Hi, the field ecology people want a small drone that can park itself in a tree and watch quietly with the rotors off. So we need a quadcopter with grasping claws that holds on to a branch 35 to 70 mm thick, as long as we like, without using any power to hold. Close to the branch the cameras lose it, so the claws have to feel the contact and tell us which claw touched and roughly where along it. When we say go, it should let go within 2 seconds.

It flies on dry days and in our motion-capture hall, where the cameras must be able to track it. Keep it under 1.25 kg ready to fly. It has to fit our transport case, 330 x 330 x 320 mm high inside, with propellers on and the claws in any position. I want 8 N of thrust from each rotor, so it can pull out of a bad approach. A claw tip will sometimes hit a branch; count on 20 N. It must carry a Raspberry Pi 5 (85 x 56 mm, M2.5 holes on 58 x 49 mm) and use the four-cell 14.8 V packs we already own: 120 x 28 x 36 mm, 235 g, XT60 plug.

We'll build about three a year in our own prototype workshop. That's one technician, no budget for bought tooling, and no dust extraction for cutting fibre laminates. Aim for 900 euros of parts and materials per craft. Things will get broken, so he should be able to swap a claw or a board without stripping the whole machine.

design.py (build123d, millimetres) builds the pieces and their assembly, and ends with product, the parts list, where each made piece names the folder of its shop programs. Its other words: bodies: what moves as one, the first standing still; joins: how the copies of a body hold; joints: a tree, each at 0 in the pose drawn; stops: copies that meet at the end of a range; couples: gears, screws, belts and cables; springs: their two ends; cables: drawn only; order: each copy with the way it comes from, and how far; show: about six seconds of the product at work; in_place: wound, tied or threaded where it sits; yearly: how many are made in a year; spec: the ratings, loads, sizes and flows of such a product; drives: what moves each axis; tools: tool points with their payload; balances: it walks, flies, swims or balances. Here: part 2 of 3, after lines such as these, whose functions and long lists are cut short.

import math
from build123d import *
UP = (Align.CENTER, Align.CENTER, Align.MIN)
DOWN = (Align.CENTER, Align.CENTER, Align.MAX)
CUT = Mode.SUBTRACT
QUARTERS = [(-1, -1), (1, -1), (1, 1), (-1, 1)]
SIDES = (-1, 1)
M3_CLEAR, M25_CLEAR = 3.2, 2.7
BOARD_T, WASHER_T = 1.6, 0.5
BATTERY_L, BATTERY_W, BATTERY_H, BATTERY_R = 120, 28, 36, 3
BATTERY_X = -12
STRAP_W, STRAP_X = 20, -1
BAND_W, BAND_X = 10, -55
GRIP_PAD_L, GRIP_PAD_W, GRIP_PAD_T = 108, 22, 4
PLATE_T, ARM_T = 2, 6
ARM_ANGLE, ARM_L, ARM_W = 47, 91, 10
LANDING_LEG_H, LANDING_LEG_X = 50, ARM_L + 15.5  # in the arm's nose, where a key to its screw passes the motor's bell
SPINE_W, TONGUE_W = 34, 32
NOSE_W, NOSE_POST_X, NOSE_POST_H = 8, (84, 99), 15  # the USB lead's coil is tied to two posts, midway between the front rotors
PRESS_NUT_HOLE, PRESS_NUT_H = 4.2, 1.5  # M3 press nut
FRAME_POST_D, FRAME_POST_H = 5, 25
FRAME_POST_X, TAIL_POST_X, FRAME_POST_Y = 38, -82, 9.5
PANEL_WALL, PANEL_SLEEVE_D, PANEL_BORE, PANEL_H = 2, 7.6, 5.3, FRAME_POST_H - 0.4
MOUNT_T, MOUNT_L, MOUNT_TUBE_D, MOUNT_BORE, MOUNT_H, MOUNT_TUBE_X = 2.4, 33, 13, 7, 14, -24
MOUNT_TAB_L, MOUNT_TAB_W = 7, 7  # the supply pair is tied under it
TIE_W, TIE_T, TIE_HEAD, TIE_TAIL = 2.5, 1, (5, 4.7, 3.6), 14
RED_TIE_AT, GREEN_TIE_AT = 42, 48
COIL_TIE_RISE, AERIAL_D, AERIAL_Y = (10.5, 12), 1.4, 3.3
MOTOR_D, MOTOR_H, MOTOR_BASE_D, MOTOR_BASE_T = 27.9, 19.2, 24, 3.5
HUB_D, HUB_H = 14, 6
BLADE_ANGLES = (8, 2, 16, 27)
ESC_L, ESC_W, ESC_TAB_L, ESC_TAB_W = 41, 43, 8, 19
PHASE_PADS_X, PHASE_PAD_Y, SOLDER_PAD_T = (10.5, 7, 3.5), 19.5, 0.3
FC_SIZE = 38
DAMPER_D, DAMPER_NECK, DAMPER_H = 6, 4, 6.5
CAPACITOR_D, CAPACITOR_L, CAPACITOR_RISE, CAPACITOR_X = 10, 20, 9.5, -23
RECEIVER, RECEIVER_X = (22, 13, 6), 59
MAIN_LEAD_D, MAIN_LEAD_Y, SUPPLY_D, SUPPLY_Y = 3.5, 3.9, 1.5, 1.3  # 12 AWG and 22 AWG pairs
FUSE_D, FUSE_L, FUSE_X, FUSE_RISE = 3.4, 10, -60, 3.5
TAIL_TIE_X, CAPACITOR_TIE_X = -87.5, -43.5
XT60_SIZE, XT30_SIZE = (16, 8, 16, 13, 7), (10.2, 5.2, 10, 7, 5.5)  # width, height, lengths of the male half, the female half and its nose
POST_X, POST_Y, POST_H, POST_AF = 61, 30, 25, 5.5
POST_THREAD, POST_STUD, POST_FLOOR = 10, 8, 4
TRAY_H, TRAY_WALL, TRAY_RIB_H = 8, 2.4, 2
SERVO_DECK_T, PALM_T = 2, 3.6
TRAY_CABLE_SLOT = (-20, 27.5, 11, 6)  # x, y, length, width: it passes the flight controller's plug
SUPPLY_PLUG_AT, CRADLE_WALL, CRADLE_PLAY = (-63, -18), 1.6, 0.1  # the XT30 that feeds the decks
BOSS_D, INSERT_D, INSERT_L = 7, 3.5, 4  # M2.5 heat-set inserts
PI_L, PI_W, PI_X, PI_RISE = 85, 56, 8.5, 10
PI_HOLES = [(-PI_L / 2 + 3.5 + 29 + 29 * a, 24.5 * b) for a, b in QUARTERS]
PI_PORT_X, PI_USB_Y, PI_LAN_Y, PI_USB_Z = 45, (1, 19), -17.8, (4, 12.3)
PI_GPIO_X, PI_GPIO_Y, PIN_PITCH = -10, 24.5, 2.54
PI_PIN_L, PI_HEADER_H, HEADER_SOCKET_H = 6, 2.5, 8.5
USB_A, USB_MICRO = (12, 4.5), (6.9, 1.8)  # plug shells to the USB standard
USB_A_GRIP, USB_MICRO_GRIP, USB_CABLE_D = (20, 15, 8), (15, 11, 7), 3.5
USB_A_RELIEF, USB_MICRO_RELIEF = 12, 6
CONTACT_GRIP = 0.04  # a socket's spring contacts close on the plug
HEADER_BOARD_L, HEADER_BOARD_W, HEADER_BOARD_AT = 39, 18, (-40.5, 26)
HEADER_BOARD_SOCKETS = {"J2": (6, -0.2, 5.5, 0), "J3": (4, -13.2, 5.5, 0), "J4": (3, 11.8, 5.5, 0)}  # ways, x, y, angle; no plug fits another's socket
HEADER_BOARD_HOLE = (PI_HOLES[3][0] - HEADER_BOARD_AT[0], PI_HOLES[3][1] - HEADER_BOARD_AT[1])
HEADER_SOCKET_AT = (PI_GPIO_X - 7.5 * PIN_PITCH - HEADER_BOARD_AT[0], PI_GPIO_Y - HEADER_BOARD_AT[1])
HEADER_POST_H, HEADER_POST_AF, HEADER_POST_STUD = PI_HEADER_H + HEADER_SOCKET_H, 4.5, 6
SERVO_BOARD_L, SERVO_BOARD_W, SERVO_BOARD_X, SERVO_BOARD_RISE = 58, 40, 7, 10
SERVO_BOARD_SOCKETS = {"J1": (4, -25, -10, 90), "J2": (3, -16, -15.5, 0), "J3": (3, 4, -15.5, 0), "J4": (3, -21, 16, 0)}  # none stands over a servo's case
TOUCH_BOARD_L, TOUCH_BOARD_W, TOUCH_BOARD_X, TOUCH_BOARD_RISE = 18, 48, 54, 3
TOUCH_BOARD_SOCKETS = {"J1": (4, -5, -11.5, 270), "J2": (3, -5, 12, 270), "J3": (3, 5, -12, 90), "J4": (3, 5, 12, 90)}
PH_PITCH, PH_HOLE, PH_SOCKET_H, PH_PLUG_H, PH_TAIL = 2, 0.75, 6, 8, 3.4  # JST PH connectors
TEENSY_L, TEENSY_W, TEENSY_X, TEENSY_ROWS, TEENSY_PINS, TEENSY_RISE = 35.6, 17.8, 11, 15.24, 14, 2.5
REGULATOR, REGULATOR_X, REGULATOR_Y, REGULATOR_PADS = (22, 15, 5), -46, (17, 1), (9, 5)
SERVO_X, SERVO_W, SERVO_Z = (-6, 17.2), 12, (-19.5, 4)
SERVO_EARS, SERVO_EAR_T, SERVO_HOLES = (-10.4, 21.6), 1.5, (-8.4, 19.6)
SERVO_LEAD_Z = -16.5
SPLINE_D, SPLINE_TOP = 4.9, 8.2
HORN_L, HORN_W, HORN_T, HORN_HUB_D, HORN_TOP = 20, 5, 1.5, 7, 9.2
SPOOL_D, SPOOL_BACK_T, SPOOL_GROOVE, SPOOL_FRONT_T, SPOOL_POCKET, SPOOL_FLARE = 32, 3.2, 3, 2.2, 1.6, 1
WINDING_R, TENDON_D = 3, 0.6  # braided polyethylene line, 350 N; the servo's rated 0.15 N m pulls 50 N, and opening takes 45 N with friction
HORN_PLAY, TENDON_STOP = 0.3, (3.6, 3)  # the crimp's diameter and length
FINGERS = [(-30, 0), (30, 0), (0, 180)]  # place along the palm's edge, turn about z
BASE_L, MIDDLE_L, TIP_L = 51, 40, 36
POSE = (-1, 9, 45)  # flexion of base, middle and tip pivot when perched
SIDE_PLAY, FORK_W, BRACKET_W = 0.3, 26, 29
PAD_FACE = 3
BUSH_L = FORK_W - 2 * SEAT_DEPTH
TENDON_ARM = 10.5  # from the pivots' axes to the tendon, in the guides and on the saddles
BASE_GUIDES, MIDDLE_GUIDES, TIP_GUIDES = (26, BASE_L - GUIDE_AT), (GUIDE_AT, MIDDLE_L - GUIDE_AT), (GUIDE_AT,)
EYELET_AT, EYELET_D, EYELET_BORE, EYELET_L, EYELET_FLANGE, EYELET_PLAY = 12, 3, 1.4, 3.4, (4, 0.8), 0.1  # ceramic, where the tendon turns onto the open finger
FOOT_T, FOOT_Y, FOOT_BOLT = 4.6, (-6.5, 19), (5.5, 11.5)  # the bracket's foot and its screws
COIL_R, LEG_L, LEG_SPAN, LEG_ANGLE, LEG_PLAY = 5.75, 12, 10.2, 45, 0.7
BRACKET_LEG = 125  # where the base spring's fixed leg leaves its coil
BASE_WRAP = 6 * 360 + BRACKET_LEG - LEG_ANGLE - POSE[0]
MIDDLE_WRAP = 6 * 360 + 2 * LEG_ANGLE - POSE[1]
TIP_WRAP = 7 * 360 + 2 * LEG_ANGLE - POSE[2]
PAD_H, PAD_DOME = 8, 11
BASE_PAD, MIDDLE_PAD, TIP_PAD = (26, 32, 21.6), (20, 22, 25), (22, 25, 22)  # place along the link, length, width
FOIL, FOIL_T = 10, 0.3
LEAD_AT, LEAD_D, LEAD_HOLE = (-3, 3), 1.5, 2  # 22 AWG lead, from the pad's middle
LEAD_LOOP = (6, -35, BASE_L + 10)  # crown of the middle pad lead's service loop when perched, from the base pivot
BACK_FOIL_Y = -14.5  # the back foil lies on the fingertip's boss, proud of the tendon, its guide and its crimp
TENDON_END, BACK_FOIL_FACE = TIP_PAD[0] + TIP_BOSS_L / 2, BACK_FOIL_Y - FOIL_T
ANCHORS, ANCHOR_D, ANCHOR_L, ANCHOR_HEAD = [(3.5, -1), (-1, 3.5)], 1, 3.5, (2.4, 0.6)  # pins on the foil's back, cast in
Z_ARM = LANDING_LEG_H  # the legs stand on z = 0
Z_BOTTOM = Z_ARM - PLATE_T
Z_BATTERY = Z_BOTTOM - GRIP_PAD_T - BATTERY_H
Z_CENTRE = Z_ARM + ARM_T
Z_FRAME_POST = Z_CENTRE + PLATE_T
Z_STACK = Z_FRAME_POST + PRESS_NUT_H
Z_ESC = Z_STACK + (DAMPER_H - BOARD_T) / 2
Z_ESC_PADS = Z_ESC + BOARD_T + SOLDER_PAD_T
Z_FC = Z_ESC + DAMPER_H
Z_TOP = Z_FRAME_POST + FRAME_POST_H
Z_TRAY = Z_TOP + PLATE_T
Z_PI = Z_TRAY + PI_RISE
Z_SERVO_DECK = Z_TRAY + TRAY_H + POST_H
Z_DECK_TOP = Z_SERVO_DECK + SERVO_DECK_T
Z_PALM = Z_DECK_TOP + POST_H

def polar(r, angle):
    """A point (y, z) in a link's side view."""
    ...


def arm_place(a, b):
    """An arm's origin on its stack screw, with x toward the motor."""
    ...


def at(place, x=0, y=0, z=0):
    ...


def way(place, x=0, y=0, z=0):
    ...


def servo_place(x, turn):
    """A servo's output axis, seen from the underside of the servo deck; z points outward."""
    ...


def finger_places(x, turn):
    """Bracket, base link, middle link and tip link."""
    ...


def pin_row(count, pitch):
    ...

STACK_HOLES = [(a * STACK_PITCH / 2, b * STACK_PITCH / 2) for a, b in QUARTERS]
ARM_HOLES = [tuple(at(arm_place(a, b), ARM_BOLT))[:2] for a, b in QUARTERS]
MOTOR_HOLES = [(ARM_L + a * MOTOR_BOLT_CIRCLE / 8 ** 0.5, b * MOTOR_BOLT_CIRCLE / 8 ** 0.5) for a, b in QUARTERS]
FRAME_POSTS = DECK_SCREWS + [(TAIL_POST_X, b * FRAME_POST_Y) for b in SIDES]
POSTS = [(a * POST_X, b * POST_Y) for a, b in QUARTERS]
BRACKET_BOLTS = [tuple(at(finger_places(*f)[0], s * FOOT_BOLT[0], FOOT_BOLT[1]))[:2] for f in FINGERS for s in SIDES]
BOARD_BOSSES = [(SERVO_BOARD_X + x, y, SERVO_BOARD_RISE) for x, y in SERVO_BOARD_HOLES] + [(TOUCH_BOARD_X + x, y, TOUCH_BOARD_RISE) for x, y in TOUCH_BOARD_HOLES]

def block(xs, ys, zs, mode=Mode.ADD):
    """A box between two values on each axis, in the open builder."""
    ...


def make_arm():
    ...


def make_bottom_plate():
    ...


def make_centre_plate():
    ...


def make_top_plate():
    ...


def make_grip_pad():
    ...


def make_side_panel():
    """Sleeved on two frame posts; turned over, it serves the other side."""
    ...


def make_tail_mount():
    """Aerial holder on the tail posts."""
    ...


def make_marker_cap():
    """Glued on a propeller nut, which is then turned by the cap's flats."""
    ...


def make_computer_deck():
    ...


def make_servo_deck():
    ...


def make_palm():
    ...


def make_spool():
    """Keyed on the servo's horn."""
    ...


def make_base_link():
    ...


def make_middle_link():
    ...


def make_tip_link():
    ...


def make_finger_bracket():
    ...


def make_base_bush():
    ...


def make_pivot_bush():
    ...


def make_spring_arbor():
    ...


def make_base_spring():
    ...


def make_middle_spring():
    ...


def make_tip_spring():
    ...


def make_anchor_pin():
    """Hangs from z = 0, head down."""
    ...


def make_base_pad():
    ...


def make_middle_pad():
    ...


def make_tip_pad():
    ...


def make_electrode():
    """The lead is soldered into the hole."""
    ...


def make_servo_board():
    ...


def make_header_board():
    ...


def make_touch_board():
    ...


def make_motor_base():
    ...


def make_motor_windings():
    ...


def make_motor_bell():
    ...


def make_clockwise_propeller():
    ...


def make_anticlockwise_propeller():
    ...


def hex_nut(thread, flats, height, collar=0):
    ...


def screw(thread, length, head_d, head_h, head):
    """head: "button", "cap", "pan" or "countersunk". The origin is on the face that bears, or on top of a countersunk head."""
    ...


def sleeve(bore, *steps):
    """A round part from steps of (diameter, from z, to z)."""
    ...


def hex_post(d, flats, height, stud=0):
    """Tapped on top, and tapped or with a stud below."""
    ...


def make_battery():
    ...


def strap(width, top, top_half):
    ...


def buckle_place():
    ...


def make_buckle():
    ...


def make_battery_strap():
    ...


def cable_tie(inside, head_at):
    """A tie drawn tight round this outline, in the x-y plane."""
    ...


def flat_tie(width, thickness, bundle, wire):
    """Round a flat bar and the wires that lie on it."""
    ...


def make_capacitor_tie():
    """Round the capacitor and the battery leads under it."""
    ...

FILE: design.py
def make_fuse():
    with BuildPart() as fuse:
        Cylinder(FUSE_D / 2, FUSE_L, rotation=(0, 90, 0))
        chamfer(fuse.edges().filter_by(GeomType.CIRCLE), 0.7)
    return fuse.part


def coil_strand(s):
    """Where a strand of the USB lead lies against a nose post."""
    y = USB_CABLE_D / 2 + 0.05
    return math.sqrt(((FRAME_POST_D + USB_CABLE_D) / 2) ** 2 - y * y), s * y


def make_coil_tie():
    """Round a nose post and two strands."""
    (x, y), post = coil_strand(1), FRAME_POST_D / 2
    with BuildSketch() as inside:
        Polygon((0, -post), (x, -2 * y), (x + y, -2 * y), (x + y, 2 * y), (x, 2 * y), (0, post), align=None)
        fillet(inside.vertices().group_by(Axis.X)[-1], y - 0.3)
        Circle(post)
    return cable_tie(inside.sketch, (x, -2 * y - 0.1))


def make_aerial_tie():
    """Round the nose and both aerials; its tail stands up inside the coil."""
    with BuildPart() as tie:
        add(flat_tie(NOSE_W, PLATE_T, 2 * AERIAL_Y + AERIAL_D - 0.4, AERIAL_D))
        block((-NOSE_W / 2 - TIE_T, -NOSE_W / 2 - 0.1), (0, PLATE_T + TIE_TAIL), (-TIE_W / 2, TIE_W / 2))
    return tie.part


def make_esc_board():
    with BuildPart() as board:
        with BuildSketch():
            RectangleRounded(ESC_L, ESC_W, 3)
            with Locations((-ESC_L / 2, 0)):
                RectangleRounded(2 * ESC_TAB_L, ESC_TAB_W, 2)
            with Locations(*STACK_HOLES):
                Circle(DAMPER_NECK / 2, mode=CUT)
        extrude(amount=BOARD_T)
        with Locations((0, 0, BOARD_T)):
            with GridLocations(3.9, 28, 6, 2), GridLocations(1, 3.9, 1, 2):
                Box(3.3, 3.3, 1, align=UP)  # transistors
        block((ESC_L / 2 - 5, ESC_L / 2 - 0.5), (-9, 1), (BOARD_T, BOARD_T + 3))  # signal socket
    return board.part


def make_esc_pads():
    with BuildPart() as pads:
        with BuildSketch(Plane.XY.offset(BOARD_T)):
            with Locations(*[(a * x, b * PHASE_PAD_Y) for x in PHASE_PADS_X for a, b in QUARTERS]):
                Rectangle(2.6, 3.4)
            with Locations(*[(-ESC_L / 2 - ESC_TAB_L / 2, s * ESC_TAB_W / 4) for s in SIDES]):
                Rectangle(ESC_TAB_L - 1, ESC_TAB_W / 2 - 2)
        extrude(amount=SOLDER_PAD_T)
    return pads.part


def make_flight_controller():
    edge = FC_SIZE / 2
    with BuildPart() as board:
        with BuildSketch():
            RectangleRounded(FC_SIZE, FC_SIZE, 3)
            with Locations(*STACK_HOLES):
                Circle(DAMPER_NECK / 2, mode=CUT)
        extrude(amount=BOARD_T)
        block((-5, 5), (-3, 7), (BOARD_T, BOARD_T + 1.4))  # processor
        block((-4.5, 4.5), (-edge, -edge + 7), (BOARD_T, BOARD_T + 3.2))  # USB socket
        block((edge - 4.5, edge), (-9, 1), (BOARD_T, BOARD_T + 3))  # socket for the speed controller
        block((edge - 4.5, edge), (4, 11), (BOARD_T, BOARD_T + 3))  # socket for the receiver
        block((-edge, -edge + 4.5), (4, 11), (BOARD_T, BOARD_T + 3))  # socket for the computer
    return board.part


def make_capacitor():
    """Lies toward -x; the origin is between the feet of its leads."""
    with BuildPart() as can:
        with Locations(Pos(-4, 0, CAPACITOR_RISE) * Rot(0, -90, 0)):
            Cylinder(CAPACITOR_D / 2, CAPACITOR_L, align=UP)
        fillet(can.edges().filter_by(GeomType.CIRCLE), 0.8)
        for s in SIDES:
            block((-4.5, 0.4), (s * 2.1, s * 2.9), (CAPACITOR_RISE - 0.4, CAPACITOR_RISE + 0.4))
            block((-0.4, 0.4), (s * 2.1, s * 2.9), (0, CAPACITOR_RISE))
    return can.part


def make_receiver():
    with BuildPart() as receiver:
        Box(*RECEIVER, align=UP)
        fillet(receiver.edges().filter_by(Axis.X), 1.2)
    return receiver.part


def make_regulator():
    with BuildPart() as module:
        with BuildSketch():
            RectangleRounded(*REGULATOR[:2], 1)
        extrude(amount=2)
        block((-1, 6), (-3.5, 3.5), (2, REGULATOR[2]))  # choke
        block((-6.5, -2.5), (-2, 2), (2, 3))
    return module.part


def xt_plug(size, male):
    """One half of a keyed power connector; they mate along x at the origin."""
    width, height, male_l, female_l, nose = size
    s, length = (1, male_l) if male else (-1, female_l)
    with BuildPart() as plug:
        with BuildSketch(Plane.YZ) as section:
            Rectangle(width, height)
            chamfer(section.vertices().group_by(Axis.X)[-1], 0.3 * height)
        extrude(amount=s * length)
        block((0, nose), (-0.4 * width, 0.3 * width), (-0.36 * height, 0.36 * height), CUT if male else Mode.ADD)
        with Locations(*[(s * x * length, 0, z * height / 2) for x in (0.65, 0.85) for z in SIDES]):
            Box(0.8, width / 2, 0.8, mode=CUT)  # finger grips
    return plug.part


def make_balance_plug():
    with BuildPart() as plug:
        block((0, 9), (-7.4, 7.4), (-2.2, 2.2))
        for y in (-5.5, 5.5):
            block((2, 9), (y - 0.5, y + 0.5), (2.2, 3))  # keys
    return plug.part


def make_computer_board():
    with BuildPart() as board:
        with BuildSketch():
            RectangleRounded(PI_L, PI_W, 3)
            with Locations(*PI_HOLES):
                Circle(M25_CLEAR / 2, mode=CUT)
        extrude(amount=BOARD_T)
    return board.part


def make_computer_ports():
    """Stands on the board's top face."""
    front = -PI_W / 2
    with BuildPart() as ports:
        block((PI_PORT_X - 21, PI_PORT_X), (PI_LAN_Y - 8, PI_LAN_Y + 8), (0, 13.5))
        block((PI_PORT_X - 13, PI_PORT_X), (PI_LAN_Y - 6, PI_LAN_Y + 6), (2.5, 11), CUT)
        for y in PI_USB_Y:
            block((PI_PORT_X - 17, PI_PORT_X), (y - 6.7, y + 6.7), (0, 15.6))
            for z in PI_USB_Z:
                with Locations((PI_PORT_X, y, z)):
                    Box(20, USB_A[0] - CONTACT_GRIP, USB_A[1] - CONTACT_GRIP, mode=CUT)
        for x, width in ((-31.3, 9), (-16.7, 6.5), (-3.3, 6.5)):  # USB-C and two HDMI sockets
            block((x - width / 2, x + width / 2), (front - 1, front + 6.5), (0, 3.2))
            block((x - width / 2 + 0.5, x + width / 2 - 0.5), (front - 1, front + 4), (0.5, 2.7), CUT)
        block((-18, -1), (-13.5, 3.5), (0, 2.4))  # processor lid
        block((-36, -25), (7, 19), (0, 1.6))  # radio can
    return ports.part


def make_computer_header():
    with BuildPart() as parts:
        with Locations((PI_GPIO_X, PI_GPIO_Y)):
            Box(20 * PIN_PITCH, 2 * PIN_PITCH, PI_HEADER_H, align=UP)
            with GridLocations(PIN_PITCH, PIN_PITCH, 20, 2):
                Box(0.64, 0.64, PI_HEADER_H + PI_PIN_L, align=UP)
        block((-17, -2), (6, 16), (0, 1.1))  # memory
        block((10, 22), (1, 13), (0, 1.2))  # port controller
        for x in (6, 12):
            block((x - 1.5, x + 1.5), (-27, -12), (0, 4))  # camera sockets
    return parts.part


def make_header_socket():
    """Hangs under its board, whose underside is z = 0."""
    with BuildPart() as socket:
        Box(5 * PIN_PITCH - 0.1, 2 * PIN_PITCH, HEADER_SOCKET_H, align=DOWN)
        with GridLocations(PIN_PITCH, PIN_PITCH, 5, 2):
            Box(0.6, 0.6, 3, align=UP)
            with Locations((0, 0, -HEADER_SOCKET_H)):
                Box(0.64 - CONTACT_GRIP, 0.64 - CONTACT_GRIP, PI_PIN_L + 0.5, align=UP, mode=CUT)
    return socket.part


def usb_plug(shell, depth, grip, relief):
    """The origin is at the socket's mouth; the cable leaves toward +x."""
    with BuildPart() as plug:
        block((2, 2 + grip[0]), (-grip[1] / 2, grip[1] / 2), (-grip[2] / 2, grip[2] / 2))
        fillet(plug.edges(), 1.8)
        with Locations(Pos(2 + grip[0], 0, 0) * Rot(0, 90, 0)):
            Cone(grip[2] / 2 - 0.6, USB_CABLE_D / 2 + 0.4, relief, align=UP)
            with Locations(*[(0, 0, z) for z in range(2, relief - 1, 3)]):
                Cylinder(grip[2] / 2 - 0.2, 1.5)  # ribs of the strain relief
        block((-depth, 2), (-shell[0] / 2, shell[0] / 2), (-shell[1] / 2, shell[1] / 2))
    return plug.part


def make_eyelet():
    """Its flange stands on z = 0."""
    with BuildPart() as eyelet:
        Cylinder(EYELET_D / 2, EYELET_L, align=DOWN)
        Cylinder(EYELET_FLANGE[0] / 2, EYELET_FLANGE[1], align=UP)
        Hole(EYELET_BORE / 2)
        fillet(eyelet.edges().filter_by(GeomType.CIRCLE).group_by(SortBy.RADIUS)[0], 0.7)
    return eyelet.part


def make_microcontroller():
    """On its two pin headers; the origin is on the carrier's top face."""
    top = TEENSY_RISE + BOARD_T
    with BuildPart() as module:
        block((-TEENSY_L / 2, TEENSY_L / 2), (-TEENSY_W / 2, TEENSY_W / 2), (TEENSY_RISE, top))
        with GridLocations(1, TEENSY_ROWS, 1, 2):
            Box(TEENSY_PINS * PIN_PITCH, PIN_PITCH, TEENSY_RISE, align=UP)
        with GridLocations(PIN_PITCH, TEENSY_ROWS, TEENSY_PINS, 2):
            Box(0.64, 0.64, 3, align=DOWN)
        block((-6, 4), (-5, 5), (top, top + 1.2))
        block((TEENSY_L / 2 - 5, TEENSY_L / 2), (-3.9, 3.9), (top, top + 2.8))
        with Locations((TEENSY_L / 2, 0, top + 1.4)):
            Box(7, USB_MICRO[0] - CONTACT_GRIP, USB_MICRO[1] - CONTACT_GRIP, mode=CUT)
    return module.part


def ph_socket(ways):
    half = (ways - 1) * PH_PITCH / 2 + 1.95
    with BuildPart() as socket:
        block((-half, half), (-2.8, 1.7), (0, PH_SOCKET_H))
        block((-half + 0.5, half - 0.5), (-2.3, 1.2), (1.2, PH_SOCKET_H), CUT)
        block((-half + 2, half - 2), (1.2, 1.7), (2, PH_SOCKET_H), CUT)  # keyway
        with GridLocations(PH_PITCH, 1, ways, 1):
            Box(0.5, 0.5, PH_TAIL, align=DOWN)
    return socket.part


def ph_plug(ways):
    half = (ways - 1) * PH_PITCH / 2 + 1.95
    with BuildPart() as plug:
        block((-half + 0.5, half - 0.5), (-2.3, 1.2), (1.2, PH_SOCKET_H))
        block((-half, half), (-2.8, 1.7), (PH_SOCKET_H, PH_PLUG_H))
        block((-half + 2.1, half - 2.1), (1.2, 1.7), (2.2, PH_SOCKET_H))  # key
    return plug.part


def make_servo_case():
    with BuildPart() as case:
        block(SERVO_X, (-SERVO_W / 2, SERVO_W / 2), SERVO_Z)
        fillet(case.edges().filter_by(Axis.Z), 1)
        block(SERVO_EARS, (-SERVO_W / 2 + 0.2, SERVO_W / 2 - 0.2), (0, SERVO_EAR_T))
        Cylinder(4.5, SERVO_Z[1] + 1, align=UP)
        with Locations((0, 0, SERVO_Z[1] + 1)):
            Hole(SPLINE_D / 2 + 0.05, 4)
        with Locations(*[(x, 0) for x in SERVO_HOLES]):
            Hole(1.15)
    return case.part


def make_servo_output():
    with BuildPart() as output:
        with Locations((0, 0, SPLINE_TOP)):
            Cylinder(SPLINE_D / 2, 7.1, align=DOWN)
            Hole(1, 5)
    return output.part


def make_servo_horn():
    with BuildPart() as horn:
        with BuildSketch(Plane.XY.offset(HORN_TOP)):
            SlotOverall(HORN_L, HORN_W)
        extrude(amount=-HORN_T)
        with Locations((0, 0, HORN_TOP)):
            Cylinder(HORN_HUB_D / 2, 3.8, align=DOWN)
            Hole(1.1)
        Cylinder(SPLINE_D / 2, SPLINE_TOP, align=UP, mode=CUT)
    return horn.part


# ---------------------------------------------------------------- places

FLIP = Rot(180, 0, 0)
ALONG_X = Plane.YZ.location
ARMS = [Pos(0, 0, Z_ARM) * arm_place(a, b) for a, b in QUARTERS]
MOTORS = [arm * Pos(ARM_L, 0, ARM_T) * Rot(0, 0, 45) for arm in ARMS]
HUBS = [Pos(at(motor, z=MOTOR_H)) * Rot(0, 0, angle) for motor, angle in zip(MOTORS, BLADE_ANGLES)]
SERVOS = [Pos(0, 0, Z_SERVO_DECK) * servo_place(*finger) for finger in FINGERS]
SPOOLS = [servo * Pos(0, 0, HORN_TOP - SPOOL_POCKET) for servo in SERVOS]
BRACKETS, BASES, MIDDLES, TIPS = zip(*[finger_places(*finger) for finger in FINGERS])
PIVOTS = [*BRACKETS, *MIDDLES, *[middle * Pos(0, 0, MIDDLE_L) for middle in MIDDLES]]  # each on its fork
BASE_SCREWS = [bracket * Rot(0, 0, 180 * (x > 0)) for bracket, (x, _) in zip(BRACKETS, FINGERS)]  # heads outward, so that each can be drawn
LINKS = [*BASES, *MIDDLES, *TIPS]
PAD_SIZES = [size for size in (BASE_PAD, MIDDLE_PAD, TIP_PAD) for _ in FINGERS]
PADS = [link * Pos(0, PAD_FACE, size[0]) * Rot(-90, 0, 0) for link, size in zip(LINKS, PAD_SIZES)]
WRAPS = [wrap for wrap in (BASE_WRAP, MIDDLE_WRAP, TIP_WRAP) for _ in FINGERS]
SPRINGS = [link * ALONG_X * Rot(0, 0, 90 - LEG_ANGLE - wrap) for link, wrap in zip(LINKS, WRAPS)]
PI = Pos(PI_X, 0, Z_PI + BOARD_T)
HEADER_BOARD = PI * Pos(*HEADER_BOARD_AT, HEADER_POST_H)
PI_POWER_SOCKET, PI_I2C_SOCKET, PI_UART_SOCKET = [HEADER_BOARD * Pos(x, y, BOARD_T) * Rot(0, 0, angle) for _, x, y, angle in HEADER_BOARD_SOCKETS.values()]
USB_A_PLUG = PI * Pos(PI_PORT_X, PI_USB_Y[1], PI_USB_Z[0])
SERVO_BOARD = Pos(SERVO_BOARD_X, 0, Z_DECK_TOP + SERVO_BOARD_RISE)
TOUCH_BOARD = Pos(TOUCH_BOARD_X, 0, Z_DECK_TOP + TOUCH_BOARD_RISE)
TEENSY = SERVO_BOARD * Pos(TEENSY_X, 0, BOARD_T)
USB_MICRO_PLUG = TEENSY * Pos(TEENSY_L / 2, 0, TEENSY_RISE + BOARD_T + 1.4)
POWER_SOCKET, *SERVO_SOCKETS = [SERVO_BOARD * Pos(x, y, BOARD_T) * Rot(0, 0, angle) for _, x, y, angle in SERVO_BOARD_SOCKETS.values()]
I2C_SOCKET, *FINGER_SOCKETS = [TOUCH_BOARD * Pos(x, y, BOARD_T) * Rot(0, 0, angle) for _, x, y, angle in TOUCH_BOARD_SOCKETS.values()]
REGULATOR_5V, REGULATOR_6V = [Pos(REGULATOR_X, y, Z_DECK_TOP) for y in REGULATOR_Y]
INSERTS = [Pos(PI_X + x, y, Z_PI) for x, y in PI_HOLES] + [Pos(x, y, Z_DECK_TOP + rise) for x, y, rise in BOARD_BOSSES]
SCREWED_BOARDS = [*INSERTS[:3], HEADER_BOARD * Pos(*HEADER_BOARD_HOLE), *INSERTS[4:]]
XT30 = Pos(*SUPPLY_PLUG_AT, Z_DECK_TOP + XT30_SIZE[1] / 2)
XT60 = Pos(-121, -13, 45) * Rot(0, -35, 0)
FUSE = Pos(FUSE_X, -SUPPLY_Y, Z_ESC_PADS + FUSE_RISE)
BALANCE_PLUG = Pos(-101, -4, 27) * Rot(0, 125, 0) * Rot(90, 0, 0)
COIL_TIES = [Pos(x, 0, Z_ARM + rise) * Rot(0, turn, 0) for x, rise, turn in zip(NOSE_POST_X, COIL_TIE_RISE, (180, 0))]
AERIAL_TIE_X, SUPPLY_TIE_X = sum(NOSE_POST_X) / 2, TAIL_POST_X - MOUNT_L - MOUNT_TAB_L / 2
LEAD_TIES = [BASES[0] * Pos(-27, -11, 5) * Rot(0, 40, 0), BASES[1] * Pos(20, -12, 22) * Rot(0, -35, 0), BASES[2] * Pos(-21, -10, 20) * Rot(0, 40, 0)]

if __name__ == "__main__":
    arm, motor_base, windings, bell = make_arm(), make_motor_base(), make_motor_windings(), make_motor_bell()
    green_propeller, violet_propeller = make_clockwise_propeller(), make_anticlockwise_propeller()
    marker_cap, propeller_nut, washer = make_marker_cap(), hex_nut(5, 8, 4.7, 1.5), sleeve(M3_CLEAR, (7, 0, WASHER_T))
    m3x8, m3x10, m3x12, m3x25, m3x30 = [screw(3, length, 5.7, 1.65, "button") for length in (8, 10, 12, 25, 30)]
    base_screw, bracket_screw, flush_screw = screw(3, 35, 5.5, 3, "cap"), screw(3, 12, 6.72, 1.86, "countersunk"), screw(3, 16, 6.72, 1.86, "countersunk")
    board_screw, spool_screw, ear_screw = screw(2.5, 6, 4.7, 1.4, "button"), screw(2, 12, 3.8, 2, "cap"), screw(2.2, 6.5, 4.2, 1.8, "pan")
    nut, lock_nut, insert = hex_nut(3, 5.5, 2.4), hex_nut(3, 5.5, 2.4, 1.6), sleeve(2.5, (INSERT_D, -INSERT_L, 0))
    press_nut = sleeve(3, (PRESS_NUT_HOLE + 0.06, -PRESS_NUT_H, 0), (5.6, 0, PRESS_NUT_H))  # its knurl is 4.7 across and cuts its own seat
    damper = sleeve(3.1, (DAMPER_NECK, 0, DAMPER_H), (DAMPER_D, 0, (DAMPER_H - BOARD_T) / 2), (DAMPER_D, (DAMPER_H + BOARD_T) / 2, DAMPER_H))
    frame_post, nose_post, landing_leg = [sleeve(3, (FRAME_POST_D, 0, height)) for height in (FRAME_POST_H, NOSE_POST_H, LANDING_LEG_H)]
    lower_post, upper_post = hex_post(3, POST_AF, POST_H), hex_post(3, POST_AF, POST_H, POST_STUD)
    side_panel, arm_tie, coil_tie, lead_tie = make_side_panel(), flat_tie(ARM_W, ARM_T, 5.6, 1.6), make_coil_tie(), sleeve(3.3, (4.9, -2, 2))
    servo_case, servo_output, servo_horn, spool, regulator = make_servo_case(), make_servo_output(), make_servo_horn(), make_spool(), make_regulator()

    bracket, base_link, middle_link, tip_link = make_finger_bracket(), make_base_link(), make_middle_link(), make_tip_link()
    base_pad, middle_pad, tip_pad, electrode, anchor_pin = make_base_pad(), make_middle_pad(), make_tip_pad(), make_electrode(), make_anchor_pin()
    base_spring, middle_spring, tip_spring, arbor = make_base_spring(), make_middle_spring(), make_tip_spring(), make_spring_arbor()
    base_bush, bush, eyelet = make_base_bush(), make_pivot_bush(), make_eyelet()
    socket_3, plug_3, socket_4, plug_4, tendon_stop = ph_socket(3), ph_plug(3), ph_socket(4), ph_plug(4), sleeve(TENDON_D, (TENDON_STOP[0], 0, TENDON_STOP[1]))
    assembly = Compound(children=[
        Pos(0, 0, Z_CENTRE) * make_centre_plate(),  # Centre plate-1
        Pos(0, 0, Z_BOTTOM) * make_bottom_plate(),  # Bottom plate-1
        Pos(0, 0, Z_TOP) * make_top_plate(),  # Top plate-1
        *[place * arm for place in ARMS],  # Arm
        *[Pos(x, y, Z_FRAME_POST) * press_nut for x, y in STACK_HOLES + ARM_HOLES],  # Press nut
        *[Pos(x, y, Z_BOTTOM) * FLIP * m3x30 for x, y in STACK_HOLES],  # Stack screw
        *[Pos(x, y, Z_BOTTOM) * FLIP * m3x12 for x, y in ARM_HOLES],  # Arm screw
        *[Pos(x, y, Z_FRAME_POST) * frame_post for x, y in FRAME_POSTS],  # Frame post
        *[Pos(x, y, Z_CENTRE) * FLIP * m3x8 for x, y in FRAME_POSTS],  # Post screw
        *[Pos(x, 0, Z_ARM) * nose_post for x in NOSE_POST_X],  # Nose post
        *[Pos(x, 0, Z_BOTTOM) * FLIP * m3x8 for x in NOSE_POST_X],  # Nose post screw
        *[place * Pos(LANDING_LEG_X, 0) * FLIP * landing_leg for place in ARMS],  # Landing leg
        *[place * Pos(LANDING_LEG_X, 0, ARM_T) * m3x12 for place in ARMS],  # Landing leg screw
        *[Rot(turn, 0, 0) * Pos((TAIL_POST_X - FRAME_POST_X) / 2, -FRAME_POST_Y, s * (Z_FRAME_POST + PANEL_H / 2)) * side_panel for turn, s in ((0, 1), (180, -1))],  # Side panel
        Pos(TAIL_POST_X, 0, Z_TRAY) * make_tail_mount(),  # Tail mount-1
        *[Pos(x, y, Z_TRAY + TRAY_WALL) * washer for x, y in FRAME_POSTS],  # Deck washer
        *[Pos(x, y, Z_TRAY + TRAY_WALL + WASHER_T) * m3x10 for x, y in FRAME_POSTS],  # Deck screw
        *[place * motor_base for place in MOTORS],  # Motor base
        *[place * windings for place in MOTORS],  # Motor windings
        *[place * bell for place in MOTORS],  # Motor bell
        *[place * Pos(x, y) * FLIP * washer for place in ARMS for x, y in MOTOR_HOLES],  # Motor washer
        *[place * Pos(x, y, -WASHER_T) * FLIP * m3x10 for place in ARMS for x, y in MOTOR_HOLES],  # Motor screw
        *[place * green_propeller for place in HUBS[0::2]],  # Clockwise propeller
        *[place * violet_propeller for place in HUBS[1::2]],  # Anticlockwise propeller
        *[place * Pos(0, 0, HUB_H) * propeller_nut for place in HUBS],  # Propeller nut
        *[place * Pos(0, 0, HUB_H) * marker_cap for place in HUBS],  # Marker cap
        *[place * Pos(RED_TIE_AT, 0) * ALONG_X * arm_tie for place in ARMS],  # Red tie
        *[place * Pos(GREEN_TIE_AT, 0) * ALONG_X * arm_tie for place in ARMS[0::3]],  # Green tie
        *[Pos(x, y, Z_STACK + k * DAMPER_H) * damper for k in range(2) for x, y in STACK_HOLES],  # Stack damper
        Pos(0, 0, Z_ESC) * make_esc_board(),  # Speed controller-1
        Pos(0, 0, Z_ESC) * make_esc_pads(),  # Speed controller pads-1
        Pos(0, 0, Z_FC) * make_flight_controller(),  # Flight controller-1
        *[Pos(x, y, Z_STACK + 2 * DAMPER_H) * lock_nut for x, y in STACK_HOLES],  # Stack nut
        Pos(CAPACITOR_X, 0, Z_ESC_PADS) * make_capacitor(),  # Capacitor-1
        Pos(CAPACITOR_TIE_X, 0, Z_ESC_PADS) * ALONG_X * make_capacitor_tie(),  # Capacitor tie-1
        Pos(TAIL_TIE_X, 0, Z_CENTRE) * ALONG_X * flat_tie(SPINE_W, PLATE_T, 2 * MAIN_LEAD_Y + MAIN_LEAD_D, MAIN_LEAD_D),  # Tail tie-1
        Pos(SUPPLY_TIE_X, 0, Z_TRAY + MOUNT_T) * FLIP * ALONG_X * flat_tie(MOUNT_TAB_W, MOUNT_T, 2 * SUPPLY_Y + SUPPLY_D, SUPPLY_D),  # Supply tie-1
        Pos(AERIAL_TIE_X, 0, Z_BOTTOM) * ALONG_X * make_aerial_tie(),  # Aerial tie-1
        FUSE * make_fuse(),  # Fuse-1
        Pos(RECEIVER_X, 0, Z_ARM) * make_receiver(),  # Receiver-1
        Pos(BATTERY_X, 0, Z_BOTTOM - GRIP_PAD_T) * make_grip_pad(),  # Battery pad-1
        Pos(BATTERY_X, 0, Z_BATTERY) * make_battery(),  # Battery-1
        Pos(STRAP_X, 0) * make_battery_strap(),  # Battery strap-1
        Pos(STRAP_X, 0) * buckle_place() * make_buckle(),  # Strap buckle-1
        Pos(BAND_X, 0) * strap(BAND_W, Z_ARM, TONGUE_W / 2),  # Narrow strap-1
        XT60 * xt_plug(XT60_SIZE, False),  # Battery plug-1
        XT60 * xt_plug(XT60_SIZE, True),  # Power plug-1
        XT30 * xt_plug(XT30_SIZE, False),  # Supply plug-1
        XT30 * xt_plug(XT30_SIZE, True),  # Deck plug-1
        BALANCE_PLUG * make_balance_plug(),  # Balance plug-1
        Pos(0, 0, Z_TRAY) * make_computer_deck(),  # Computer deck-1
        Pos(0, 0, Z_SERVO_DECK) * make_servo_deck(),  # Servo deck-1
        Pos(0, 0, Z_PALM) * make_palm(),  # Palm-1
        *[Pos(x, y, Z_TRAY + TRAY_H) * lower_post for x, y in POSTS],  # Lower post
        *[Pos(x, y, Z_DECK_TOP) * upper_post for x, y in POSTS],  # Upper post
        *[Pos(x, y, Z_TRAY) * FLIP * flush_screw for x, y in POSTS],  # Lower post screw
        *[Pos(x, y, Z_PALM + PALM_T) * m3x10 for x, y in POSTS],  # Palm screw
        *[place * insert for place in INSERTS],  # Insert
        *[place * Pos(0, 0, BOARD_T) * board_screw for place in SCREWED_BOARDS],  # Board screw
        Pos(PI_X, 0, Z_PI) * make_computer_board(),  # Computer board-1
        PI * make_computer_ports(),  # Computer ports-1
        PI * make_computer_header(),  # Computer header-1
        INSERTS[3] * Pos(0, 0, BOARD_T) * hex_post(2.5, HEADER_POST_AF, HEADER_POST_H, HEADER_POST_STUD),  # Header post-1
        HEADER_BOARD * make_header_board(),  # Header board-1
        HEADER_BOARD * Pos(*HEADER_SOCKET_AT) * make_header_socket(),  # Header socket-1
        USB_A_PLUG * usb_plug(USB_A, 10, USB_A_GRIP, USB_A_RELIEF),  # USB plug-1
        USB_MICRO_PLUG * usb_plug(USB_MICRO, 3.5, USB_MICRO_GRIP, USB_MICRO_RELIEF),  # Micro USB plug-1
        *[place * coil_tie for place in COIL_TIES],  # Coil tie
        SERVO_BOARD * make_servo_board(),  # Servo board-1
        TOUCH_BOARD * make_touch_board(),  # Touch board-1
        TEENSY * make_microcontroller(),  # Microcontroller-1
        *[place * socket_3 for place in (*SERVO_SOCKETS, *FINGER_SOCKETS, PI_UART_SOCKET)],  # Three-way socket
        *[place * plug_3 for place in (*SERVO_SOCKETS, *FINGER_SOCKETS, PI_UART_SOCKET)],  # Three-way plug
        *[place * socket_4 for place in (POWER_SOCKET, I2C_SOCKET, PI_I2C_SOCKET)],  # Four-way socket
        *[place * plug_4 for place in (POWER_SOCKET, I2C_SOCKET, PI_I2C_SOCKET)],  # Four-way plug
        PI_POWER_SOCKET * ph_socket(6),  # Six-way socket-1
        PI_POWER_SOCKET * ph_plug(6),  # Six-way plug-1
        REGULATOR_5V * regulator,  # Computer regulator-1
        REGULATOR_6V * regulator,  # Servo regulator-1
        *[place * servo_case for place in SERVOS],  # Servo case
        *[place * servo_output for place in SERVOS],  # Servo output
        *[place * servo_horn for place in SERVOS],  # Servo horn
        *[place * Pos(x, 0, SERVO_EAR_T) * ear_screw for place in SERVOS for x in SERVO_HOLES],  # Servo screw
        *[place * spool for place in SPOOLS],  # Spool
        *[place * Pos(0, 0, SPOOL_BACK_T + SPOOL_GROOVE + SPOOL_FRONT_T) * spool_screw for place in SPOOLS],  # Spool screw
        *[place * bracket for place in BRACKETS],  # Finger bracket
        *[Pos(x, y, Z_PALM) * FLIP * bracket_screw for x, y in BRACKET_BOLTS],  # Bracket screw
        *[Pos(x, y, Z_PALM + PALM_T + FOOT_T - 1) * lock_nut for x, y in BRACKET_BOLTS],  # Bracket nut
        *[place * base_link for place in BASES],  # Base link
        *[place * middle_link for place in MIDDLES],  # Middle link
        *[place * tip_link for place in TIPS],  # Tip link
        *[place * base_pad for place in PADS[:3]],  # Base pad
        *[place * middle_pad for place in PADS[3:6]],  # Middle pad
        *[place * tip_pad for place in PADS[6:]],  # Tip pad
        *[place * Pos(0, 0, PAD_H - FOIL_T) * electrode for place in PADS],  # Electrode
        *[place * Pos(0, 0, BACK_FOIL_Y - PAD_FACE - FOIL_T) * electrode for place in PADS[6:]],  # Electrode
        *[place * Pos(x, y, PAD_H - FOIL_T) * anchor_pin for place in PADS for x, y in ANCHORS],  # Anchor pin
        *[place * base_spring for place in SPRINGS[:3]],  # Base spring
        *[place * middle_spring for place in SPRINGS[3:6]],  # Middle spring
        *[place * tip_spring for place in SPRINGS[6:]],  # Tip spring
        *[place * ALONG_X * arbor for place in PIVOTS],  # Spring arbor
        *[place * Pos(-BRACKET_W / 2, 0) * ALONG_X * base_bush for place in BRACKETS],  # Base bush
        *[place * Pos(-BUSH_L / 2, 0) * ALONG_X * bush for place in PIVOTS[3:]],  # Pivot bush
        *[place * Pos(x, 0) * ALONG_X * washer for place in BASE_SCREWS for x in (-BRACKET_W / 2 - WASHER_T, BRACKET_W / 2)],  # Base pivot washer
        *[place * Pos(-BRACKET_W / 2 - WASHER_T, 0) * ALONG_X * FLIP * base_screw for place in BASE_SCREWS],  # Base pivot screw
        *[place * Pos(BRACKET_W / 2 + WASHER_T, 0) * ALONG_X * lock_nut for place in BASE_SCREWS],  # Base pivot nut
        *[place * Pos(-BUSH_L / 2, 0) * ALONG_X * FLIP * m3x25 for place in PIVOTS[3:]],  # Pivot screw
        *[place * Pos(BUSH_L / 2, 0) * ALONG_X * nut for place in PIVOTS[3:]],  # Pivot nut
        *[place * Pos(0, -TENDON_ARM, EYELET_AT + EYELET_L / 2) * eyelet for place in BASES],  # Eyelet
        *[place * Pos(0, -TENDON_ARM, TENDON_END) * tendon_stop for place in TIPS],  # Tendon stop
        *[place * lead_tie for place in LEAD_TIES],  # Lead tie
    ])


# ---------------------------------------------------------------- product

TOP, BELOW = (0, 0, 1), (0, 0, -1)
FORE, AFT = (1, 0, 0), (-1, 0, 0)
RED, BLACK, WHITE, GREY = "#c0201c plastic", "#161616 plastic", "#eeeeea plastic", "#b8b8bc plastic"
YELLOW, ORANGE, GREEN, VIOLET, BLUE = "#e8c020 plastic", "#ee6a1c plastic", "#1c9a5a plastic", "#7a4ab0 plastic", "#2a66b0 plastic"
LINK_GREY, SILICONE = "#77787c plastic", "#cfc6b4 plastic"
FRAME = "aluminium 7075-T6", "black anodised"
LEVELS = ("base", "middle", "tip")
LINK_BODIES = [f"{level} link {n}" for level in LEVELS for n in (1, 2, 3)]
PARENT_BODIES = ["frame"] * 3 + LINK_BODIES[:6]
PIVOT_NAMES = [f"{level} pivot {n}" for level in LEVELS for n in (1, 2, 3)]
LINK_COPIES = [f"{level.title()} link-{n}" for level in LEVELS for n in (1, 2, 3)]
PARENT_COPIES = [f"Finger bracket-{n}" for n in (1, 2, 3)] + LINK_COPIES[:6]
PAD_COPIES = [f"{level.title()} pad-{n}" for level in LEVELS for n in (1, 2, 3)]
SPRING_COPIES = [f"{level.title()} spring-{n}" for level in LEVELS for n in (1, 2, 3)]
HEADER_BOARD_PARTS = ["Header socket-1", "Six-way socket-1", "Four-way socket-3", "Three-way socket-7"]
PROPELLER_COPIES = ["Clockwise propeller-1", "Anticlockwise propeller-1", "Clockwise propeller-2", "Anticlockwise propeller-2"]
# The servos count whole turns, and their torque is limited to the rating. Each finds its finger's open stops by its current, and parks 10 degrees short of them.
SPOOL_RANGE, SPOOL_PARK = (-594, 390), -584  # 31 mm wound in from the perched pose reaches the open stops; 20 mm paid out closes the hand on a 30 mm branch


def copies(name, last, first=1):
    return [f"{name}-{n}" for n in range(first, last + 1)]


def anchor_pins(n):
    return copies("Anchor pin", 2 * n, 2 * n - 1)


def made(folder, material, finish, **more):
    return {"folder": folder, "material": material, "finish": finish, **more}


def bought(name, material, finish, grams, **more):
    return {"bought": name, "material": material, "finish": finish, "grams": grams, **more}


def thread(male, d, pitch, z0, z1, x=0, y=0):
    return {"male": male, "d": d, "pitch": pitch, "from": [x, y, z0], "to": [x, y, z1]}


def put(what, source, travel=20):
    return {"put": [what] if isinstance(what, str) else what, "from": list(source), "travel": travel}


def group(name, steps, source, travel):
    return [{"group": name, "steps": steps}, put("@" + name, source, travel)]


def cable(d, finish, *stations):
    """A station is a point on the frame, or (body, point), or (body, point, direction)."""
    stations = [s if isinstance(s[0], str) else ("frame", s) for s in map(tuple, stations)]
    points = [Vector(s[1]) for s in stations]
    chords = [(b - a).normalized() for a, b in zip(points, points[1:])]
    ways = [chords[0], *[a + b for a, b in zip(chords, chords[1:])], chords[-1]]
    return {"d": d, "finish": finish, "through": [[s[0], list(p), list(Vector(s[2] if len(s) > 2 else w).normalized())] for s, p, w in zip(stations, points, ways)]}


def cores(colours, first, last, lead):
    """Lays wires side by side along a lead; first and last are the steps from one core to the next at its ends."""
    steps, ways = [Vector(first)], [Vector(station[2]) for station in lead["through"]]
    for a, b in zip(ways, ways[1:-1]):
        steps.append((steps[-1] - (a + b) * (steps[-1].dot(b) / (1 + a.dot(b)))).normalized() * lead["d"])
    steps.append(Vector(last))
    return [{**lead, "finish": colour, "through": [[body, list(Vector(p) + step * k), w] for (body, p, w), step in zip(lead["through"], steps)]}
            for colour, k in zip(colours, pin_row(len(colours), 1))]


def fixed(point, direction):
    return "frame", point, direction


def on(k, point, direction=None):
    """A station on link k, in that link's coordinates."""
    return (LINK_BODIES[k], at(LINKS[k], *point), *([way(LINKS[k], *direction)] if direction else []))


def plug_top(socket, x=0):
    return fixed(at(socket, x, 0, PH_PLUG_H), BELOW)


def tendon(f):
    groove, along = SPOOL_BACK_T + SPOOL_GROOVE / 2, (0, 0, 1)
    eyes = lambda level, *places: [on(f + 3 * level, (0, -TENDON_ARM, z), along) for z in places]
    saddle = lambda level, z, angle: on(f + 3 * level, Vector(0, *polar(TENDON_ARM, angle - 90)) + (0, 0, z), (0, *polar(1, angle)))
    wound = [(f"spool {f + 1}", at(SPOOLS[f], *polar(WINDING_R, a), groove), way(SPOOLS[f], *polar(1, a - 90))) for a in (0, -90, -180)]
    return cable(TENDON_D, WHITE, *wound, fixed(at(SPOOLS[f], WINDING_R, 0, groove), TOP), *eyes(0, EYELET_AT, *BASE_GUIDES), saddle(0, BASE_L, POSE[1] / 2),
                 *eyes(1, *MIDDLE_GUIDES), saddle(2, 0, -POSE[2] / 2), *eyes(2, *TIP_GUIDES, TENDON_END + TENDON_STOP[1]))


def pad_leads(f, side, colours, tip_run, loop):
    """From each electrode out of its link's back, in a service loop past the pivots to the tie, and round the palm's end to the touch board.

    A fingertip's two foils are joined through its hole, and its lead starts at the back foil's edge, which leaves that face free.
    A lead is held only at its link and in the tie. Its loop is free between them, and flattens as the finger closes."""
    x, out, leads = LEAD_AT[0], (0, -1, 0), []
    runs = [[on(f, (x + side * 7, -14.5, 28))],
            [on(f, LEAD_LOOP), on(f, (5 + side * 4, -22, 39))],
            [on(f + 3 * level, *place) for level, *place in tip_run]]
    for level, (run, colour) in enumerate(zip(runs, colours)):
        k, z = f + 3 * level, PAD_SIZES[3 * level][0] + LEAD_AT[1]
        tied = (LINK_BODIES[f], at(LEAD_TIES[f], *polar(0.9, 120 * level + 180)), way(LEAD_TIES[f], z=-1))
        front, onward = on(k, (x, PAD_FACE + PAD_H - FOIL_T, z), out), [*run, tied, *loop(level - 1)]
        if LEVELS[level] == "tip":
            leads += [cable(LEAD_D, colour, front, on(k, (x, BACK_FOIL_Y, z), out)), cable(LEAD_D, colour, *onward)]
        else:
            leads.append(cable(LEAD_D, colour, front, on(k, (x, -9, z), out), *onward))
    return leads


# A tip lead's service loop holds the slack for the tip and middle pivots together
LEFT_TIP_RUN = [(2, (LEAD_AT[0], BACK_FOIL_FACE, TIP_PAD[0] - FOIL / 2), (0, -0.4, -1)), (2, (2, -22, 8)), (1, (5, -35, 28)), (1, (4, -40, 2)), (0, (-8, -23, 30))]  # level, place on that link, direction
RIGHT_TIP_RUN = [(2, (FOIL / 2, BACK_FOIL_FACE, 20), (1, -0.2, -0.2)), (2, (23, -18, 7)), (1, (36, -30, 29)), (1, (31, -33, 8)), (0, (16, -15, 39))]
THUMB_TIP_RUN = [(2, (FOIL / 2, BACK_FOIL_FACE, 25), (0.1, -1, 0.7)), (2, (14, -23, 31), (1, 0, 0)), (2, (24, -15, 23)), (2, (25, -7, 14)), (1, (21, -8, 28)), (1, (9, -18, 4)), (0, (-10, -19, 36))]


def left_loop(n):
    z = Z_DECK_TOP + 3.4 + 1.7 * n
    return [(-72 + 3 * n, -37, 158), (-81 + 5 * n, -30, 146), (-76 + 3 * n, -16, 133 + 2 * n), fixed((-58, -9, z), FORE), fixed((-22, -9, z), FORE), (10, -3, z),
            fixed((32, 5.5, z), (1, 0.4, 0)), fixed((41, 12 - 2 * n, 133), (0, 0.2, 1)), fixed((45, 12 - 2 * n, 138.5), FORE), plug_top(FINGER_SOCKETS[0], 2 * n)]


def right_loop(n):
    return [(63, -31 + 2 * n, 162), fixed((69 + n, -21 + 2 * n, 148), (0, 0.4, -1)), fixed((65, -14 + 2 * n, 139.5), (-1, 0.4, -0.1)), plug_top(FINGER_SOCKETS[1], 2 * n)]


def thumb_loop(n):
    return [(42, 21 + 2 * n, 170), (61, 4 + 2 * n, 164), fixed((68, 1 + 2 * n, 150), (0, 0.2, -1)), fixed((63.5, 8 + 2 * n, 140), (-0.7, 0.7, -0.3)), plug_top(FINGER_SOCKETS[2], 2 * n)]


def phase_wires():
    z_pad, z_arm = Z_ESC_PADS + 0.8, ARM_T + 0.85
    return [cable(1.6, BLACK, fixed((a * x, b * PHASE_PAD_Y, z_pad), (a * 0.6, b, 0)), at(place, 14, a * b * (2.5 * n + 4), z_pad - Z_ARM - 1),
                  *[fixed(at(place, s, a * b * 1.7 * n, z_arm), way(place, 1)) for s in (37, ARM_L - 8.4)])
            for place, (a, b) in zip(ARMS, QUARTERS) for n, x in zip((-1, 0, 1), PHASE_PADS_X)]


def power_wires():
    x_pad, tail, wires = -ESC_L / 2 - ESC_TAB_L + 2, BATTERY_X - BATTERY_L / 2, []
    for s, colour in zip(SIDES, (RED, BLACK)):
        pad = lambda module, end: at(module, end * REGULATOR_PADS[0], s * REGULATOR_PADS[1], 2)
        main = lambda x, z: fixed((x, s * MAIN_LEAD_Y, z + MAIN_LEAD_D / 2), FORE)
        supply = lambda x, z: fixed((x, s * SUPPLY_Y, z + SUPPLY_D / 2), AFT)
        inline = [fixed((FUSE_X - end * FUSE_L / 2, s * SUPPLY_Y, Z_ESC_PADS + FUSE_RISE), AFT) for end in SIDES]
        to_fuse = [supply(x_pad, Z_ESC_PADS), supply(CAPACITOR_TIE_X, Z_ESC_PADS), inline[0]]
        from_fuse = [inline[1], supply(TAIL_TIE_X, Z_FRAME_POST + 1), (-103, s * SUPPLY_Y, 72), *[supply(SUPPLY_TIE_X - end * MOUNT_TAB_L / 2, Z_TRAY - SUPPLY_D) for end in SIDES], fixed((-128, 2 * s - 2, 91), TOP),
                     (-105, 3 * s - 11, 115 + 4 * s), fixed(at(XT30, -XT30_SIZE[3], 2.5 * s), FORE)]
        wires += [cable(SUPPLY_D, colour, *run) for run in ([to_fuse, from_fuse] if colour == RED else [to_fuse + from_fuse])]
        wires += [
            cable(MAIN_LEAD_D, colour, fixed((tail, -4 + 3 * s, 39), AFT), (-98, -11 + 3 * s, 33 + 2 * s), fixed((-128, -13 + 3.6 * s, 20), AFT), fixed((-137, -13 + 3.6 * s, 28), TOP), fixed(at(XT60, -XT60_SIZE[3], 3.6 * s), way(XT60, 1))),
            cable(MAIN_LEAD_D, colour, fixed(at(XT60, XT60_SIZE[2], 3.6 * s), way(XT60, 1)), (-97, 4 * s - 5, 60), main(TAIL_TIE_X, Z_FRAME_POST), main(CAPACITOR_TIE_X - 4, Z_ESC_PADS), main(x_pad, Z_ESC_PADS)),
            cable(SUPPLY_D, colour, fixed(at(XT30, XT30_SIZE[2], 2.5 * s), FORE), fixed((-47.5, 2.5 * s - 17, 128), (0, 0.3, 1)), fixed((-52.5 + s, 4 * s - 7, 133 + s), (-0.4, 1, 0)), fixed(pad(REGULATOR_6V, -1), BELOW)),
            cable(1.3, colour, fixed(pad(REGULATOR_6V, -1) + Vector(1.7, 0, 0), TOP), fixed((-52 + 1.5 * s, 9 + 5 * s, 129), (0, 1, 0)), fixed(pad(REGULATOR_5V, -1), BELOW)),
            *[cable(1.3, colour, fixed(pad(REGULATOR_6V, 1) + Vector(0, 0.7 * n, 0), TOP), fixed((-25, -7 + 3 * s + 0.8 * n, 143.5), FORE), plug_top(POWER_SOCKET, 2 * s + n)) for n in SIDES],
            *[cable(1, colour, fixed(pad(REGULATOR_5V, 1) + Vector(n, 0, 0), TOP), fixed((1.5 * n - 1.5 * s - 34.5, 24 + 2.5 * s, 130 - 2 * s), (0.3, 1, 0)), plug_top(PI_POWER_SOCKET, 2 * n - 3 * s)) for n in (-1, 0, 1)]]
    return wires + [cable(1, colour, fixed((tail, 2 + 1.1 * n, 35), AFT), fixed(at(BALANCE_PLUG, 0, 2.5 * n), way(BALANCE_PLUG, 1))) for n, colour in zip(range(-2, 3), (RED, WHITE, BLUE, YELLOW, BLACK))]


def servo_leads():
    ways = [[fixed((-13, -24, 124), (0, -1, 0)), fixed((-13, -37, 118), (0, -0.3, -1)), fixed((-10, -39, 106), FORE), fixed((1, -37, 118), (0.3, 0.3, 1)), (-4, -28, 136), fixed((-8, -20.5, 143.3), (-0.2, 1, 0))],
            [fixed((43.7, -13.5, 129), TOP), (37, -13, 138), fixed((17, -15.5, 143.3), AFT)],
            [fixed((-20, 14.5, 124), AFT), fixed((-26, 14.5, 131), TOP), fixed((-19, 16, 143.4), FORE)]]
    return [core for servo, stations, socket in zip(SERVOS, ways, SERVO_SOCKETS)
            for core in cores((BLACK, YELLOW, WHITE), TOP, way(socket, 1) * PH_PITCH, cable(1, BLACK, fixed(at(servo, SERVO_X[1], 1, SERVO_LEAD_Z), way(servo, 1)), *stations, plug_top(socket)))]


def from_plug(socket):
    return fixed(at(socket, 0, 0, PH_PLUG_H), TOP)


def usb_lead():
    """Coiled twice round the nose, and tied to both nose posts."""
    def underneath(s, z):
        aft, fore = [at(tie, *coil_strand(s)) for tie in COIL_TIES]
        beside = s * (NOSE_W / 2 + USB_CABLE_D / 2 + 0.5)
        return [fixed((aft.X, aft.Y, Z_ARM + NOSE_POST_H), BELOW), fixed(aft - (0, 0, TIE_W / 2), BELOW), fixed((aft.X, beside, Z_BOTTOM), BELOW),
                fixed((AERIAL_TIE_X, beside, z), FORE), fixed((fore.X, beside, Z_BOTTOM), TOP), fixed(fore - (0, 0, TIE_W / 2), TOP)]

    return cable(USB_CABLE_D, BLACK, fixed(at(USB_A_PLUG, 2 + USB_A_GRIP[0] + USB_A_RELIEF), FORE), fixed((97, 11, 94), (0, -1, -0.8)), (87, 3, 81), *underneath(1, 36),
                 fixed((102, 1.5, 78), TOP), fixed((91, -1.5, 89), AFT), fixed((80, -2.5, 77), BELOW), *underneath(-1, 38),
                 fixed((106, -3, 89), TOP), (95, -1, 114), (78, 0, 130), fixed(at(USB_MICRO_PLUG, 2 + USB_MICRO_GRIP[0] + USB_MICRO_RELIEF), AFT))

def signal_wires():
    esc, fc = Z_ESC + BOARD_T + 1.5, Z_FC + BOARD_T + 1.5
    slot, end, on_nose = TRAY_CABLE_SLOT, RECEIVER_X + RECEIVER[0] / 2, Z_ARM + AERIAL_D / 2
    aerial = lambda y, low, tip: cable(AERIAL_D, WHITE, fixed((end, y, Z_ARM + RECEIVER[2] / 2), FORE), *[fixed((x, y, on_nose), FORE) for x in (NOSE_POST_X[0] - 5, AERIAL_TIE_X, NOSE_POST_X[1] + 3)],
                                       fixed((108, y, 44), BELOW), fixed((97, 2 * y, low), AFT), (tip, 3 * y, low + 2))
    return [
        *cores((RED, BLACK, *[GREY] * 6), (0, 1, 0), (0, 1, 0), cable(0.9, GREY, fixed((ESC_L / 2 - 0.5, -4, esc), FORE), fixed((24, -4, (esc + fc) / 2), TOP), fixed((FC_SIZE / 2, -4, fc), AFT))),
        *cores((ORANGE, BLACK, BLUE, WHITE), (0, 1.1, 0), (0, 1.5, 0), cable(1, BLUE, fixed((FC_SIZE / 2, 7.5, fc), FORE), (36, 4, 76), fixed((49, 1.5, 68), (0.2, 0, -1)), fixed((51, 1.5, Z_ARM + RECEIVER[2]), BELOW))),
        aerial(-AERIAL_Y, 30, 76), aerial(AERIAL_Y, 23, 83),
        *cores((BLACK, BLUE, GREEN), (PH_PITCH, 0, 0), (0, 1.1, 0), cable(
            1, BLUE, from_plug(PI_UART_SOCKET), fixed((slot[0], 35.5, 122), (0, 1, 0)), fixed((slot[0], 39.5, 115), BELOW), (slot[0], 33.5, 101), fixed((slot[0], 29.4, 94), (0, -0.4, -1)),
            fixed((*slot[:2], Z_TRAY), (0, -0.2, -1)), (-23, 21, 76), fixed((-26, 12, 72), (0, -1, -0.1)), fixed((-FC_SIZE / 2, 7.5, fc), FORE))),
        *cores((WHITE, GREY, RED, BLACK), (PH_PITCH, 0, 0), way(I2C_SOCKET, 1) * PH_PITCH, cable(
            0.9, GREY, from_plug(PI_I2C_SOCKET), (-45, 29.5, 129), (-47, 16, 138.5), (-52, -8, 140), (-55, -26, 140.5), fixed((-46, -34.5, 141), FORE),
            (-15, -34.5, 141), fixed((15, -34.5, 135), FORE), fixed((25, -27, 135), (0.6, 0.8, 0.1)), fixed((34, -20.5, 138), (1, 0.3, 0.3)), fixed((43, -16, 140.5), (1, 0.8, 0)), plug_top(I2C_SOCKET))),
        usb_lead()]


def pivot_steps(k, toward):
    """Spring and arbor go into the inner link along one leg."""
    inner = LINKS[k] if toward > 0 else LINKS[k - 3]
    coil = [put(SPRING_COPIES[k], TOP), put(f"Spring arbor-{k + 1}", way(inner, 1))]
    return group(f"spring {k + 1}", coil, way(inner, 0, *polar(1, 90 + toward * LEG_ANGLE)), 25)


def padded_link(k):
    pad = [put(f"Electrode-{k + 1}", TOP), put(anchor_pins(k + 1), way(LINKS[k], y=-1)), put(PAD_COPIES[k], way(LINKS[k], y=-1))]  # the pad is poured round them in its mould
    return [put(LINK_COPIES[k], TOP), *group(f"pad {k + 1}", pad, way(LINKS[k], y=1), 20)]


def finger_steps(f):
    n, left, right, head_side = f + 1, way(BASES[f], -1), way(BASES[f], 1), way(BASE_SCREWS[f], -1)
    pin = lambda k: [put(f"Pivot bush-{k}", left, 30), put(f"Pivot screw-{k}", left, 30), put(f"Pivot nut-{k}", right)]
    tip = [*padded_link(f + 6), put(f"Electrode-{f + 10}", way(TIPS[f], y=-1)), *pivot_steps(f + 6, 1)]
    return [*padded_link(f), {"put": [f"Eyelet-{n}"], "path": [list(way(BASES[f], z=1) * 5), list(way(BASES[f], y=-1) * 15)]}, *pivot_steps(f, 1), *pivot_steps(f + 3, -1),
            *group(f"middle link {n}", padded_link(f + 3), way(MIDDLES[f], 0, *polar(1, -LEG_ANGLE)), 30), *pin(n),
            *group(f"tip link {n}", tip, way(MIDDLES[f], 0, *polar(1, LEG_ANGLE)), 30), *pin(n + 3),
            put(f"Finger bracket-{n}", way(BRACKETS[f], 0, *polar(1, BRACKET_LEG + 90)), 30), put(f"Base bush-{n}", head_side, 35),
            put(f"Base pivot washer-{2 * n - 1}", head_side), put(f"Base pivot screw-{n}", head_side, 40), put(f"Base pivot washer-{2 * n}", -head_side), put(f"Base pivot nut-{n}", -head_side)]
